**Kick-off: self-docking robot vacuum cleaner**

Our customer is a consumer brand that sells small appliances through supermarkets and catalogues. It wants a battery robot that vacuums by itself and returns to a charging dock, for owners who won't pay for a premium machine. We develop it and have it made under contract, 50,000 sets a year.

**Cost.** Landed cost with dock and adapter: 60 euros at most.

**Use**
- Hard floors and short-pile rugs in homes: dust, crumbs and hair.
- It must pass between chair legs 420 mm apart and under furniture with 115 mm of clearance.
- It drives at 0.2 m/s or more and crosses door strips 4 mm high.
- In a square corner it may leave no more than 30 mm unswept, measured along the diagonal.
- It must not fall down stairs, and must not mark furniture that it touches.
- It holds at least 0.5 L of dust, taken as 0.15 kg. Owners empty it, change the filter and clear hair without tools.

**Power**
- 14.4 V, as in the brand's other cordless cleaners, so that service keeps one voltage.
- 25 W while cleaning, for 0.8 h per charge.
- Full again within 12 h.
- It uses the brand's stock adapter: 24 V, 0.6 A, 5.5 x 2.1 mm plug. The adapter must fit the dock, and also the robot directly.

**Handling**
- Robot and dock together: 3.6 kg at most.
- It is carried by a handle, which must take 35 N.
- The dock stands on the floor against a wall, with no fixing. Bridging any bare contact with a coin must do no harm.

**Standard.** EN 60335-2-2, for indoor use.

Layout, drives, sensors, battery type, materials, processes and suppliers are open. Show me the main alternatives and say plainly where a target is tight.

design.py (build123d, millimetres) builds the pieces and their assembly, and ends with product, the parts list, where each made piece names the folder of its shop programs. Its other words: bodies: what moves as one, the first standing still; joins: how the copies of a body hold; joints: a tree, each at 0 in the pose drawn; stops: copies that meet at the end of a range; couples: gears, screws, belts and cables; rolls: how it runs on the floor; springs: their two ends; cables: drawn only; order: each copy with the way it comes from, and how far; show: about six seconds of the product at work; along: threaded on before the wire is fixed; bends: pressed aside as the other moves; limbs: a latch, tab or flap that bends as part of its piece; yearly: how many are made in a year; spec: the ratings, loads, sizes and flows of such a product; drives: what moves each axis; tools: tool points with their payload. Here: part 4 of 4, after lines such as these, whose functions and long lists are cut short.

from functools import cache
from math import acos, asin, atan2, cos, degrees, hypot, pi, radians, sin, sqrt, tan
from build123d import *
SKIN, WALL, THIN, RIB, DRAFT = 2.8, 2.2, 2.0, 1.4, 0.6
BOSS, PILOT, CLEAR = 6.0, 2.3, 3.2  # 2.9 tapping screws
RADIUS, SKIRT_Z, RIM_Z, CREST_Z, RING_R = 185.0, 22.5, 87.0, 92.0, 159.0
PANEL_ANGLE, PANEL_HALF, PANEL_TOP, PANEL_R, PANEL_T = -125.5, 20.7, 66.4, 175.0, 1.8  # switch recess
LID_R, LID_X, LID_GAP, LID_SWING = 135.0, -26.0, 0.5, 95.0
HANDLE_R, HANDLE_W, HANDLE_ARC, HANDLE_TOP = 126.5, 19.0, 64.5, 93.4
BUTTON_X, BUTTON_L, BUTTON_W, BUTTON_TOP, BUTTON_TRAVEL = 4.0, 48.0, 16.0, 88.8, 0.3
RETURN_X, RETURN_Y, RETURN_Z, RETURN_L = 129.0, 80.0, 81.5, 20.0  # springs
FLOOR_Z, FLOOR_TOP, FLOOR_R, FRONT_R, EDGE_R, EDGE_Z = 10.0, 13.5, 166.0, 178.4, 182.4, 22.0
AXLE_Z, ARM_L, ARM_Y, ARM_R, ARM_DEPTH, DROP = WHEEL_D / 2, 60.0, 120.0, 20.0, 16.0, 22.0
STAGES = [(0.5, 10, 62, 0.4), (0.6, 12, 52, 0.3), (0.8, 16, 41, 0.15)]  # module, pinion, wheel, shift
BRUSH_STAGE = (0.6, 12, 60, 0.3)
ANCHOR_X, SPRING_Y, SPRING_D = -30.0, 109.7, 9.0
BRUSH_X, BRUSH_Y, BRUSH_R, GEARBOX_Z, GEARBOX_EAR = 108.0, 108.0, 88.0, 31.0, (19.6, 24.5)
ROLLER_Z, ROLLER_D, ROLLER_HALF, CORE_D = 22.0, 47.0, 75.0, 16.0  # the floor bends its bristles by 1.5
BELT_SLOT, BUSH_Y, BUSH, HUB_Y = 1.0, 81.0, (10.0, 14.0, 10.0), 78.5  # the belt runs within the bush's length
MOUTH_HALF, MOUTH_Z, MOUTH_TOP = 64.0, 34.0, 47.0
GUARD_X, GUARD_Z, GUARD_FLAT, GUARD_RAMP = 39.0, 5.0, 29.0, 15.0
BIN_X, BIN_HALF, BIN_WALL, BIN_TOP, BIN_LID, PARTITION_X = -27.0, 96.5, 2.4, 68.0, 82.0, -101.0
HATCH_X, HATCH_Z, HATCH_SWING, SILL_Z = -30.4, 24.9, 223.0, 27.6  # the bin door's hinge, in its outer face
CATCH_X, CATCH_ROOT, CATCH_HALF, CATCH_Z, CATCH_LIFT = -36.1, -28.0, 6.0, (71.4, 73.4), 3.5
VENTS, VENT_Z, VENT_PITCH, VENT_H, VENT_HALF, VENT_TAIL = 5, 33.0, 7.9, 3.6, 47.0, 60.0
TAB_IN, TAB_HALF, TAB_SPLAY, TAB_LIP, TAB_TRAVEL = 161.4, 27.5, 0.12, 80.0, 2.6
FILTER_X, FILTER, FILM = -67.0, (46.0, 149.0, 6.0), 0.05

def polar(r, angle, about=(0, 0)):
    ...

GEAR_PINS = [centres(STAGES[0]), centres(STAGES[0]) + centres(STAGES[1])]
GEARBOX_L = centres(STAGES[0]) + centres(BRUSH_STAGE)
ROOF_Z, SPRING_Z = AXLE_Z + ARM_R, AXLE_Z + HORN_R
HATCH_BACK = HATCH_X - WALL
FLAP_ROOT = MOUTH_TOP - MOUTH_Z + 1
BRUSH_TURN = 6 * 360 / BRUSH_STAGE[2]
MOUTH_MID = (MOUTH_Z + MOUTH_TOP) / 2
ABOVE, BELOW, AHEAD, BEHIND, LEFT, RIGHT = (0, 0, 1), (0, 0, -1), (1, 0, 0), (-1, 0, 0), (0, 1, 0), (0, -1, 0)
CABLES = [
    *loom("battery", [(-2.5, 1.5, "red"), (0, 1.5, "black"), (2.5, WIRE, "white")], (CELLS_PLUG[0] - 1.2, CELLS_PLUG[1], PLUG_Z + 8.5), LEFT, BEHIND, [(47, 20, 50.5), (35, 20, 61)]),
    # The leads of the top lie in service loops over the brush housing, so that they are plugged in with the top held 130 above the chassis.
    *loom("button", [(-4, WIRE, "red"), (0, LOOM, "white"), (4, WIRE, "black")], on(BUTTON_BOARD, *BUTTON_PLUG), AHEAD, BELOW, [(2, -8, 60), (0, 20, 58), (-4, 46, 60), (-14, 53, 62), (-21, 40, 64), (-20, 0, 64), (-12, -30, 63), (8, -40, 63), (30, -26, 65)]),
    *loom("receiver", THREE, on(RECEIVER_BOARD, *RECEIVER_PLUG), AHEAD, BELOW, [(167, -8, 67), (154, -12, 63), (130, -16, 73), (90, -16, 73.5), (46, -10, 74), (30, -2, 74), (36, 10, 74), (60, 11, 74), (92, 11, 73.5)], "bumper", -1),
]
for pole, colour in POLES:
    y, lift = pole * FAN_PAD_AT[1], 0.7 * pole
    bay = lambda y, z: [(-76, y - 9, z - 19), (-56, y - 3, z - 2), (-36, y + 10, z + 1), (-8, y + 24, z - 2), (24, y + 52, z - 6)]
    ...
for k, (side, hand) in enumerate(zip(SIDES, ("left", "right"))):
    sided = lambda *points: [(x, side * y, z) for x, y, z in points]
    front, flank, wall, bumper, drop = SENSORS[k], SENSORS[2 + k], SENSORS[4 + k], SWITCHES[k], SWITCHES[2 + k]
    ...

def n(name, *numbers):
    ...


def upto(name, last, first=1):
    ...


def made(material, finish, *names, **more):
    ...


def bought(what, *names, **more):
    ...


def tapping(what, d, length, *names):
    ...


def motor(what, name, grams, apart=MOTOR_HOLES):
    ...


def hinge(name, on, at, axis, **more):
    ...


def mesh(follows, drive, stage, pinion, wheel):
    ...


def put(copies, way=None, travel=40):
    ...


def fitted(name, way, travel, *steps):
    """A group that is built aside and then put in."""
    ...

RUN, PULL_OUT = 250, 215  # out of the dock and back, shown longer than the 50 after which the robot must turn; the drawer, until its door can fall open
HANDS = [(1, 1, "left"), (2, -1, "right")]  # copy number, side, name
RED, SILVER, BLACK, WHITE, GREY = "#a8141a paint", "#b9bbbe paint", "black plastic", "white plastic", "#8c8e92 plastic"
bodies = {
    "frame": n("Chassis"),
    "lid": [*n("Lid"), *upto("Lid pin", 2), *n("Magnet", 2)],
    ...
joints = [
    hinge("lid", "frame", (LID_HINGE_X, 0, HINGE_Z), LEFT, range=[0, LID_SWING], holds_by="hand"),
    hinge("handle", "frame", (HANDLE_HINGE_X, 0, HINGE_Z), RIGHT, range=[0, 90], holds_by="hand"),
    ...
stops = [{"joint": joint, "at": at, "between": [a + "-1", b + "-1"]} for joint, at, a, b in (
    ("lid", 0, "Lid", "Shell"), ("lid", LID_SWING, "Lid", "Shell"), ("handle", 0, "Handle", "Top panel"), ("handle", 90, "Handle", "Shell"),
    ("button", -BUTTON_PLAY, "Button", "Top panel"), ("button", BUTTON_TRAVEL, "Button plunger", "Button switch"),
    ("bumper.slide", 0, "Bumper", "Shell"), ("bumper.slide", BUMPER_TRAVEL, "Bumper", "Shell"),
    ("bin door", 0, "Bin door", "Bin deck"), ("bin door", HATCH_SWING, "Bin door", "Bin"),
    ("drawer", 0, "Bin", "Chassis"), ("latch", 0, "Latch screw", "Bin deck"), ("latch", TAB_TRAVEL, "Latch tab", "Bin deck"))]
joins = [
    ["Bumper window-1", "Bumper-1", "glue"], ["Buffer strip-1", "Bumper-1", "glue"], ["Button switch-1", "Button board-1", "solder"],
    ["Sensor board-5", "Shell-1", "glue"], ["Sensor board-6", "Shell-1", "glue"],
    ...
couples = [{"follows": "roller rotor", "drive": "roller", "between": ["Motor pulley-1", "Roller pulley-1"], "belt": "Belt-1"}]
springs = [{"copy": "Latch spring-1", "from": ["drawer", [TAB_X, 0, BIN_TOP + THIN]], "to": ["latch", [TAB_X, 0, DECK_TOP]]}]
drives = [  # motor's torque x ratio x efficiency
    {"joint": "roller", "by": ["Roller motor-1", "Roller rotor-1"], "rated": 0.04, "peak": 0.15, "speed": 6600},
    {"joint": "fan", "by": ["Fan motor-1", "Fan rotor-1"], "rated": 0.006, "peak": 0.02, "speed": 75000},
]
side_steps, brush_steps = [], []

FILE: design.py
for k, side, hand in HANDS:
    arm, wheel, brush, cover, hood = f"{hand} arm", f"{hand} wheel", f"{hand} brush", f"{hand.title()} arm cover-1", f"{hand.title()} wheel housing-1"
    inboard, outboard, pair, y = (0, -side, 0), (0, side, 0), (2 * k - 1, 2 * k), side * ARM_Y
    case_screws, tufts, lid_screws = upto("Case screw", 3 * k, 3 * k - 2), upto("Tuft", 3 * k, 3 * k - 2), n("Motor screw", 2 * k + 3, 2 * k + 4)
    bodies |= {
        arm: [*n("Arm case", k), cover, *case_screws, *n("Wheel motor", k), *n("Motor screw", *pair), *n("Arm pin", *pair), *n("Axle bush", k)],
        wheel: [*n("Axle gear", k), *n("Wheel hub", k), *n("Tyre", k), *n("Wheel screw", k)],
        wheel + " second gear": n("Second gear", k),
        wheel + " first gear": n("First gear", k),
        wheel + " rotor": [*n("Wheel rotor", k), *n("Pinion", k)],
        brush: [*n("Brush gear", k), *n("Brush hub", k), *tufts, *n("Brush screw", k)],
        brush + " first gear": n("First gear", k + 2),
        brush + " rotor": [*n("Brush rotor", k), *n("Pinion", k + 2)],
    }
    joints += [
        hinge(arm, "frame", (ARM_L, y, AXLE_Z), RIGHT, range=[0, DROP], lifted=True),
        *[hinge(wheel + part, arm, (ARM_L - u, y, AXLE_Z), LEFT) for part, u in (("", ARM_L), (" second gear", GEAR_PINS[1]), (" first gear", GEAR_PINS[0]), (" rotor", 0))],
        *[hinge(brush + part, "frame", (BRUSH_X, side * (BRUSH_Y - GEARBOX_L + u), GEARBOX_Z), (0, 0, -side)) for part, u in (("", GEARBOX_L), (" first gear", GEAR_PINS[0]), (" rotor", 0))],
    ]
    stops += [{"joint": arm, "at": 0, "between": [f"Arm case-{k}", hood]}, {"joint": arm, "at": DROP, "between": [cover, hood]}]
    joins += [[f"Pinion-{k}", f"Wheel rotor-{k}", "glue"], [f"Pinion-{k + 2}", f"Brush rotor-{k}", "glue"], [f"Axle bush-{k}", f"Arm case-{k}", "press"],
              [f"Tyre-{k}", f"Wheel hub-{k}", "press"], *[[t, f"Brush hub-{k}", "overmould"] for t in tufts]]  # the tyre is stretched on
    couples += [
        mesh(wheel + " second gear", wheel, STAGES[2], f"Second gear-{k}", f"Axle gear-{k}"),
        mesh(wheel + " first gear", wheel + " second gear", STAGES[1], f"First gear-{k}", f"Second gear-{k}"),
        mesh(wheel + " rotor", wheel + " first gear", STAGES[0], f"Pinion-{k}", f"First gear-{k}"),
        mesh(brush + " first gear", brush, BRUSH_STAGE, f"First gear-{k + 2}", f"Brush gear-{k}"),
        mesh(brush + " rotor", brush + " first gear", STAGES[0], f"Pinion-{k + 2}", f"First gear-{k + 2}"),
    ]
    springs += [
        {"copy": f"Wheel spring-{k}", "from": ["frame", [ANCHOR_X - BOSS / 2, side * SPRING_Y, SPRING_Z]], "to": [arm, [ARM_L + BOSS / 2, side * SPRING_Y, SPRING_Z]]},
        {"copy": f"Bumper spring-{k}", "from": ["frame", [RETURN_X, side * RETURN_Y, RETURN_Z]], "to": ["bumper", [RETURN_X + RETURN_L, side * RETURN_Y, RETURN_Z]]},
    ]
    drives += [{"joint": wheel, "by": [f"Wheel motor-{k}", f"Wheel rotor-{k}"], "rated": 0.12, "peak": 0.35, "speed": 450},
               {"joint": brush, "by": [f"Brush motor-{k}", f"Brush rotor-{k}"], "rated": 0.03, "peak": 0.1, "speed": 900}]
    side_steps += [
        put(n("Felt washer", k), ABOVE), put(n("Gearbox base", k), ABOVE), put(n("Gearbox pin", k), ABOVE), put(n("Brush gear", k), ABOVE), put(n("First gear", k + 2), ABOVE),
        *fitted(brush + " drive", ABOVE, 60, put(n("Gearbox lid", k)), put([*n("Brush motor", k), *n("Brush rotor", k)], ABOVE), put(lid_screws, BELOW), put(n("Pinion", k + 2), BELOW)),
        put(n("Gearbox screw", k, k + 2), ABOVE),
        *fitted(arm, ABOVE, 90, put(n("Arm case", k)), put(n("Axle bush", k), inboard), put([*n("Wheel motor", k), *n("Wheel rotor", k)], outboard), put(n("Motor screw", *pair), inboard),
                put(n("Pinion", k), inboard), put(n("Arm pin", *pair), inboard), put(n("First gear", k), inboard), put(n("Second gear", k), inboard), put(n("Axle gear", k), inboard),
                put([cover], inboard), put(case_screws, inboard),
                *fitted(wheel, outboard, 40, put(n("Wheel hub", k)), put(n("Tyre", k), outboard)), put(n("Wheel screw", k), outboard)),
        put([hood], ABOVE, 60), put(n("Wheel housing screw", k, k + 2, k + 4), ABOVE, 60), put(n("Wheel spring", k), ABOVE),
        put([*n("Microswitch", k + 2), *n("Switch lever", k + 2)], ABOVE), put(n("Switch screw", 2 * k + 3, 2 * k + 4), ABOVE),
    ]
    brush_steps += [*fitted(brush, BELOW, 30, put(n("Brush hub", k)), *[put([t], (*polar(1, -side * (90 + BRUSH_TURN) + 120 * j), 0), 20) for j, t in enumerate(tufts)]), put(n("Brush screw", k), BELOW)]

OUTWARD = (*polar(1, PANEL_ANGLE), 0)
order = [
    put(n("Chassis")), put([*n("Battery socket"), *upto("Socket contact", 3)], BELOW, 50),
    put([*n("Contact plate", 1, 2), *n("Contact spring", 1, 2), *upto("Sensor board", 4)], ABOVE, 80),
    put([*n("Contact screw", 1, 2, 5, 6), *upto("Sensor screw", 4)], ABOVE, 80),
    *fitted("caster", BELOW, 40, put(n("Caster fork")), *fitted("caster roller", BELOW, 30, put(n("Caster roller")), put(n("Caster axle"), LEFT))), put(n("Caster stem"), ABOVE),
    *fitted("switches", ABOVE, 70, put(n("Switch plate")), put([*n("Rocker frame"), *n("Rocker")], OUTWARD), put(n("DC socket"), OUTWARD)), put(n("Plate screw"), ABOVE, 60),
    *fitted("brush deck", ABOVE, 70, put(n("Brush housing")), put(n("Gasket"), BEHIND), put(n("Pulley bush"), LEFT), put(n("Roller pulley"), LEFT),
            put([*n("Roller motor"), *n("Roller rotor")], RIGHT), put(n("Motor pulley"), LEFT),
            {"put": n("Belt"), "in_place": "wound"},  # laid over the free ends of both pulleys with the motor slid back, then drawn tight
            put(upto("Roller motor screw", 2), LEFT)),
    put(upto("Brush housing screw", 3), ABOVE, 60),
    *side_steps,
    put(n("Main board"), ABOVE), put(upto("Main board screw", 4), ABOVE),
    *fitted("drawer", BEHIND, 170, put(n("Bin")), put(n("Contact plate", 3, 4), ABOVE, 60), put(n("Contact screw", 3, 4), ABOVE, 60),
            put(n("Rear wall"), BEHIND), put(upto("Rear wall screw", 4), AHEAD, 20),
            *fitted("fan deck", ABOVE, 60, put(n("Bin deck")), put(n("Latch spring"), ABOVE), put(n("Latch tab"), ABOVE), put(upto("Latch screw", 2), BELOW), put(n("Fan shroud"), BELOW),
                    *fitted("fan", BELOW, 40, put(n("Fan case")), put([*n("Fan motor"), *n("Fan rotor")], BELOW), put(n("Motor screw", 9, 10), ABOVE),
                            *fitted("impeller", ABOVE, 30, put(n("Impeller")), put(n("Impeller ring"), ABOVE))),
                    put(upto("Fan screw", 4), BELOW, 50)),
            put(upto("Bin screw", 4), ABOVE), put(n("Filter"), ABOVE), put(n("Filter cover"), ABOVE),
            {"group": "bin door", "steps": [put(n("Bin door")), put(n("Flap"), BEHIND, 20)]}, {"put": ["@bin door"], "path": [[0, 0, 1.2], [30, 0, 0]]},
            put(n("Door pin", 1), LEFT, 20), put(n("Door pin", 2), RIGHT, 20)),
    *fitted("top", ABOVE, 90, put(n("Shell")), put(upto("Bumper spring", 2), ABOVE), put(n("Magnet", 1, 3), ABOVE),
            *[put([*n("Microswitch", k), *n("Switch lever", k)], BELOW) for k in (1, 2)], put(upto("Switch screw", 4), BELOW),
            *fitted("button board", BELOW, 30, put(n("Button board")), put([*n("Button switch"), *n("Button plunger")], ABOVE)), put(upto("Button board screw", 2), BELOW),
            *fitted("panel", ABOVE, 40, put(n("Top panel")), *fitted("handle", ABOVE, 40, put(n("Handle")), put(n("Magnet", 4), BELOW)),
                    put(n("Handle pin", 1), RIGHT, 30), put(n("Handle pin", 2), LEFT, 30),
                    *fitted("lid", BELOW, 40, put(n("Lid")), put(n("Magnet", 2), BELOW), put(n("Lid pin", 1), LEFT, 20), put(n("Lid pin", 2), RIGHT, 20)), put(n("Button"), BELOW)),
            put(upto("Panel screw", 6), BELOW), put(n("Sensor board", 5, 6), BELOW),
            *fitted("bumper", ABOVE, 90, put(n("Bumper")), put(n("Bumper window"), AHEAD), put(n("Buffer strip"), AHEAD, 200), put(n("Receiver cap"), BELOW, 90), put(n("Receiver board"), BELOW, 70),
                    put(upto("Receiver screw", 2), BELOW, 70)),
            put(upto("Bumper washer", 2), BELOW, 70), put(upto("Bumper screw", 4), BELOW, 70)),
    put(upto("Shell screw", 8), BELOW, 80),
    put(n("Bottom cover"), BELOW), put(upto("Cover screw", 8), BELOW),
    put(n("Battery"), BELOW), put(n("Battery door"), BELOW), put(upto("Door screw", 2), BELOW),
    {"group": "roller", "steps": [put(n("Roller tube")), put(n("Bristle sleeve"), LEFT, 160), put(n("Drive cap"), LEFT), put(n("Idler cap"), RIGHT), put(n("Idler block"), RIGHT)]},
    {"put": ["@roller"], "turn": {"at": [0, HUB_Y + 1.8, ROLLER_Z - 2.5], "axis": list(AHEAD), "angle": 10}, "path": [[0, -5.7, -1], [0, 0, -60]]},
    {"group": "guard", "steps": [put(n("Brush guard")), put(n("Scraper"), ABOVE)]},
    {"put": ["@guard"], "turn": {"at": [-GUARD_X, 0, FLOOR_Z], "axis": list(LEFT), "angle": 17}, "path": [[2.5, 0, 0], [0, 0, -30]]},
    *brush_steps,
    *fitted("dock", AHEAD, 80, put(n("Dock front")), put(n("Dock window"), AHEAD), put(n("Beam mask"), AHEAD), put(n("Dock board"), AHEAD), put(upto("Dock board screw", 2), AHEAD), put(n("DC socket", 2), (*polar(1, 1), 0)),
            *fitted("dock foot", BELOW, 30, put(n("Dock foot")), put(n("Contact spring", 3, 4), BELOW), put(n("Contact screw", 7, 8), BELOW), put(upto("Dock pad", 4), BELOW)),
            put(n("Dock back"), AHEAD), put(upto("Dock screw", 4), AHEAD)),
]

product = {
    "name": "Self-docking robot vacuum cleaner",
    "yearly": 50000,
    "pieces": {
        **made("ABS", RED, "Shell", "Top panel", "Lid", "Rear wall"),
        **made("ABS", SILVER, "Handle", "Latch tab"),
        **made("ABS", "#4a4b4e plastic", "Bumper"),
        **made("ABS", GREY, "Switch plate", "Dock front", "Dock back", "Dock foot"),
        **made("PC-ABS", BLACK, "Chassis"),
        **made("ABS", BLACK, "Bottom cover", "Battery door", "Brush housing", "Brush guard", "Left wheel housing", "Right wheel housing", "Arm case",
               "Wheel hub", "Roller tube", "Drive cap", "Beam mask"),
        **made("PA6-GF30", BLACK, "Left arm cover", "Right arm cover"),
        **made("PA6", GREY, "Idler cap", "Impeller", "Impeller ring"),
        **made("PC", "#3a3c40 plastic", "Bin", "Bin door", "Bin deck", "Filter cover"),
        **made("PBT-GF30", GREY, "Fan case", "Fan shroud"),
        **made("PC", "#d8dadc plastic", "Button"),
        **made("PC", "#2a2a2e plastic", "Bumper window", "Dock window"),
        **made("PC", "clear", "Receiver cap"),
        **made("PP", BLACK, "Brush hub"),
        **made("acetal (POM)", WHITE, "First gear", "Axle gear", "Roller pulley", "Idler block"),
        **made("acetal (POM)", BLACK, "Caster fork", "Gearbox base", "Gearbox lid"),
        **made("PA6", "#e6dfc8 plastic", "Second gear", "Brush gear", "Caster roller"),
        **made("rubber NR", "#55565a rubber", "Buffer strip"),
        **made("rubber NR", "black rubber", "Tyre", "Scraper", "Gasket"),
        **made("felt", "grey felt", "Felt washer"),
        **made("PET", "clear", "Flap", flexible=True),
        **made("brass C360", "brass", "Pinion"),
        **made("cold-heading steel C10C", "zinc steel", "Caster stem"),
        **made("brass C260", "nickel", "Contact plate"),
        **made("phosphor bronze", "nickel", "Contact spring", flexible=True),
        **made("spring steel", "spring steel", "Wheel spring", "Bumper spring", "Latch spring"),
        **made("FR4", "green", "Main board", "Button board", "Sensor board", "Receiver board", "Dock board"),
        **motor("DC motor 370, 12 V 2 W, 5200 rpm, with Hall encoder", "Wheel", 58),
        **motor("DC motor 500, 12 V 1 W, 4700 rpm", "Brush", 45),
        **motor("DC motor 385, 12 V 7 W, 5500 rpm", "Roller", 72, 16),
        **motor("brushless fan motor with driver, 14.4 V 10 W, 12500 rpm, knurled shaft", "Fan", 48),
        **bought("NiMH battery pack 14.4 V 1500 mAh, 12 AA cells, with thermal cut-out, thermistor, three blades and pull tab", "Battery", finish="#2a62b8 plastic", grams=335),
        **bought("snap-in blade socket, 3 poles, 5 A", "Battery socket", material="PA6", finish=BLACK),
        **bought("snap-in blade socket, 3 poles, 5 A", "Socket contact", material="phosphor bronze", finish="nickel"),
        **bought("KCD1 rocker switch 21 x 15, 6 A", "Rocker frame", material="PA6", finish=BLACK, grams=3),
        **bought("KCD1 rocker switch 21 x 15, 6 A", "Rocker", material="PC", finish="#d01818 plastic", grams=1),
        **bought("snap-in DC socket 5.5 x 2.1, 2 A", "DC socket", material="PA6", finish=BLACK, grams=2),
        **bought("tactile switch 6 x 6 x 5, 1.6 N", "Button switch", "Button plunger", material="PA6", finish=BLACK),
        **bought("KW12 lever microswitch, 1 A", "Microswitch", material="PA6", finish=BLACK, grams=2),
        **bought("KW12 lever microswitch, 1 A", "Switch lever", material="stainless spring steel 301", finish="stainless steel", flexible=True),
        **bought("sintered bronze bush 8 x 11 x 8", "Axle bush", material="sintered bronze", finish="bronze"),
        **bought("sintered bronze bush 10 x 14 x 10", "Pulley bush", material="sintered bronze", finish="bronze"),
        **bought("timing pulley 1.5GT, 12 teeth, bore 2.3", "Motor pulley", material="aluminium", finish="aluminium"),
        **bought("timing belt 1.5GT, 100 teeth, 5 wide", "Belt", material="rubber", finish="black rubber"),
        **bought("spiral nylon brush sleeve 16 x 47 x 150", "Bristle sleeve", material="PA6", finish="#3a6ac0 plastic", grams=16),
        **bought("nylon bristle tuft, 77 long", "Tuft", material="PA6", finish=BLACK, flexible=True),
        **bought("pleated HEPA filter 149 x 46 x 6, open-cell foam edge of 5 kPa", "Filter", material="PP", finish=WHITE, grams=12),  # drawn with its 2 mm of foam squeezed to 1.4 by 6 N
        **bought("large washer ISO 7093 M4, 4.3 x 12 x 1", "Bumper washer", material="steel", finish="zinc steel"),
        **bought("MAGNET 6x3", "Magnet"), **bought("ISO2338 3x24", "Caster axle"),
        **bought("ISO2338 3x30", "Handle pin"), **bought("ISO2338 3x16", "Lid pin"), **bought("ISO2338 2x18", "Arm pin"), **bought("ISO2338 2x12", "Gearbox pin", "Door pin"),
        **bought("FOOT 10x3", "Dock pad"),
        **bought("ISO7045 M3x5", "Motor screw"), **bought("ISO7045 M3x6", "Roller motor screw"),  # with a locking patch
        **bought("TAPPING 2.9x9.5", "Shell screw", "Plate screw", "Main board screw", "Dock board screw", "Wheel housing screw", "Brush screw", "Brush housing screw", "Bin screw", "Rear wall screw"),
        **bought("TAPPING 2.9x13", "Gearbox screw", "Fan screw"), **bought("TAPPING 2.9x19", "Wheel screw"),
        **bought("TAPPING 2.2x6.5", "Button board screw", "Sensor screw", "Contact screw"),
        **bought("TAPPING 2.2x9.5", "Receiver screw"),
        **bought("TAPPING 2.2x13", "Switch screw"),
        **tapping("washer-head tapping screw 2.9 x 6, cross recess", 2.9, 6, "Panel screw", "Bumper screw", "Latch screw"),
        **tapping("countersunk tapping screw ISO 7050 2.9 x 13", 2.9, 13, "Door screw"),
        **tapping("countersunk tapping screw ISO 7050 2.9 x 16", 2.9, 16, "Dock screw"),
        **tapping("countersunk tapping screw ISO 7050 2.9 x 9.5", 2.9, 9.5, "Cover screw"),
        **tapping("countersunk tapping screw ISO 7050 2.2 x 9.5", 2.2, 9.5, "Case screw"),
    },
    "bodies": bodies,
    "joins": joins,
    "joints": joints,
    "stops": stops,
    "couples": couples,
    "springs": springs,
    "drives": drives,
    "bends": [list(pair) for pair in zip(upto("Switch lever", 4), [*n("Bumper", 1, 1), *n("Left arm cover"), *n("Right arm cover")])],
    "rolls": {"along": [1, 0, 0], "wheels": [["left wheel", "Tyre-1"], ["right wheel", "Tyre-2"], ["caster roller", "Caster roller-1"]]},
    "limbs": [{"name": "flap", "of": "Flap-1", "box": [[-MOUTH_HALF - 3, -3, -1], [MOUTH_HALF + 3, FLAP_ROOT, 1]],
               "at": [HATCH_BACK - FILM, 0, MOUTH_Z + FLAP_ROOT], "axis": [0, 1, 0], "range": [0, 60]},
              {"name": "catch", "of": "Bin door-1", "box": [[CATCH_X - 5, CATCH_ROOT + 1, BIN_TOP + THIN + 0.1], [HATCH_X + 4, CATCH_HALF + 1, CATCH_Z[1] + 1]],
               "at": [HATCH_BACK, CATCH_ROOT, sum(CATCH_Z) / 2], "axis": [1, 0, 0], "range": [0, CATCH_LIFT]}],
    "tools": [{"on": "Bin-1", "at": [FILTER_X, 0, MOUTH_MID], "payload_kg": 0.15}],
    # Rails: battery 14.4 V through a 3 A fuse and the rocker, 1.7 A running; 5 V, 0.1 A from a 78M05. The 12 V motors are pulsed down to their voltage.
    # Charge, with the rocker on: 24 V from the socket or the plates, through a diode each and a transistor that holds 0.24 A up to 18.7 V; the electronics take 0.03 A of it,
    # so ten hours put in 2.1 Ah. It is pulsed to half below 16 V and stops at 45 C; 1 kilohm round the switch wakes a flat pack.
    # Wheel motors: a DRV8871 each (limit 1.4 A), on two wires, with a loom for the Hall encoder. Side brushes (0.1 A each) and roller (0.5 A):
    # an AO3400A and a diode each, on two wires. Fan (0.71 A, over two contact springs and plates): a load switch with a soft start, which holds it to 1.2 A and opens if the springs are bridged. The roller's shunt (0.22 ohm, 1 W) is read by the
    # converter: it stops after 2 s at 0.9 A, and at once at 1.8 A (0.7 W). A resettable fuse of 0.2 A in each side brush's lead opens when it jams.
    # Four cliff and two wall sensors: analogue inputs with pull-ups, three cores each. Only their lamps are switched: each is read with its lamp on and off.
    # Bumper and wheel-drop switches: inputs, two wires each; a drop of 20 mm stops all motors. Reversing ends after 50 mm. Receiver: three cores in a plug of four. Button and lamps: five. The rocker cuts every drive.
    # Dock: 24 V, 0.6 A from its socket to its board, and on through a resettable fuse of 0.35 A to its two contact springs. The plug-in adapter is left out
    "cables": CABLES,
    "order": order,
    "show": [
        {"move": {"button": BUTTON_TRAVEL}, "seconds": 0.3},
        {"move": {"button": 0, "roll": -RUN, "dock": RUN, "left brush": 540, "right brush": 540, "roller": 1440, "fan": 3600}, "seconds": 2, "steady": True},
        {"move": {"roll": 0, "dock": 0, "left brush": 1080, "right brush": 1080, "roller": 2880, "fan": 7200}, "seconds": 2, "steady": True},
        {"move": {"lid": LID_SWING, "handle": 90, "latch": TAB_TRAVEL}, "seconds": 1},
        {"move": {"drawer": PULL_OUT}, "seconds": 1},
        {"move": {"catch": CATCH_LIFT}, "seconds": 0.2},
        {"move": {"bin door": 115}, "seconds": 0.6},
    ],
    "spec": {"grams": 3600, "size": [None, 375, None], "volts": 14.4, "watts": 25, "run_hours": 0.8,
             "loads": [{"on": "Handle-1", "newtons": 35, "way": [1, 0, 0], "at": [HANDLE_R, 0, HANDLE_TOP - 2]}],  # carried, the pull lies in the handle's plane
             "flows": [{"of": "air", "in": [8, 0, GUARD_Z + 1], "out": [1 - RADIUS, 0, VENT_Z + 3 * VENT_PITCH], "open": {"flap": 60}, "bore": 2}]},
}
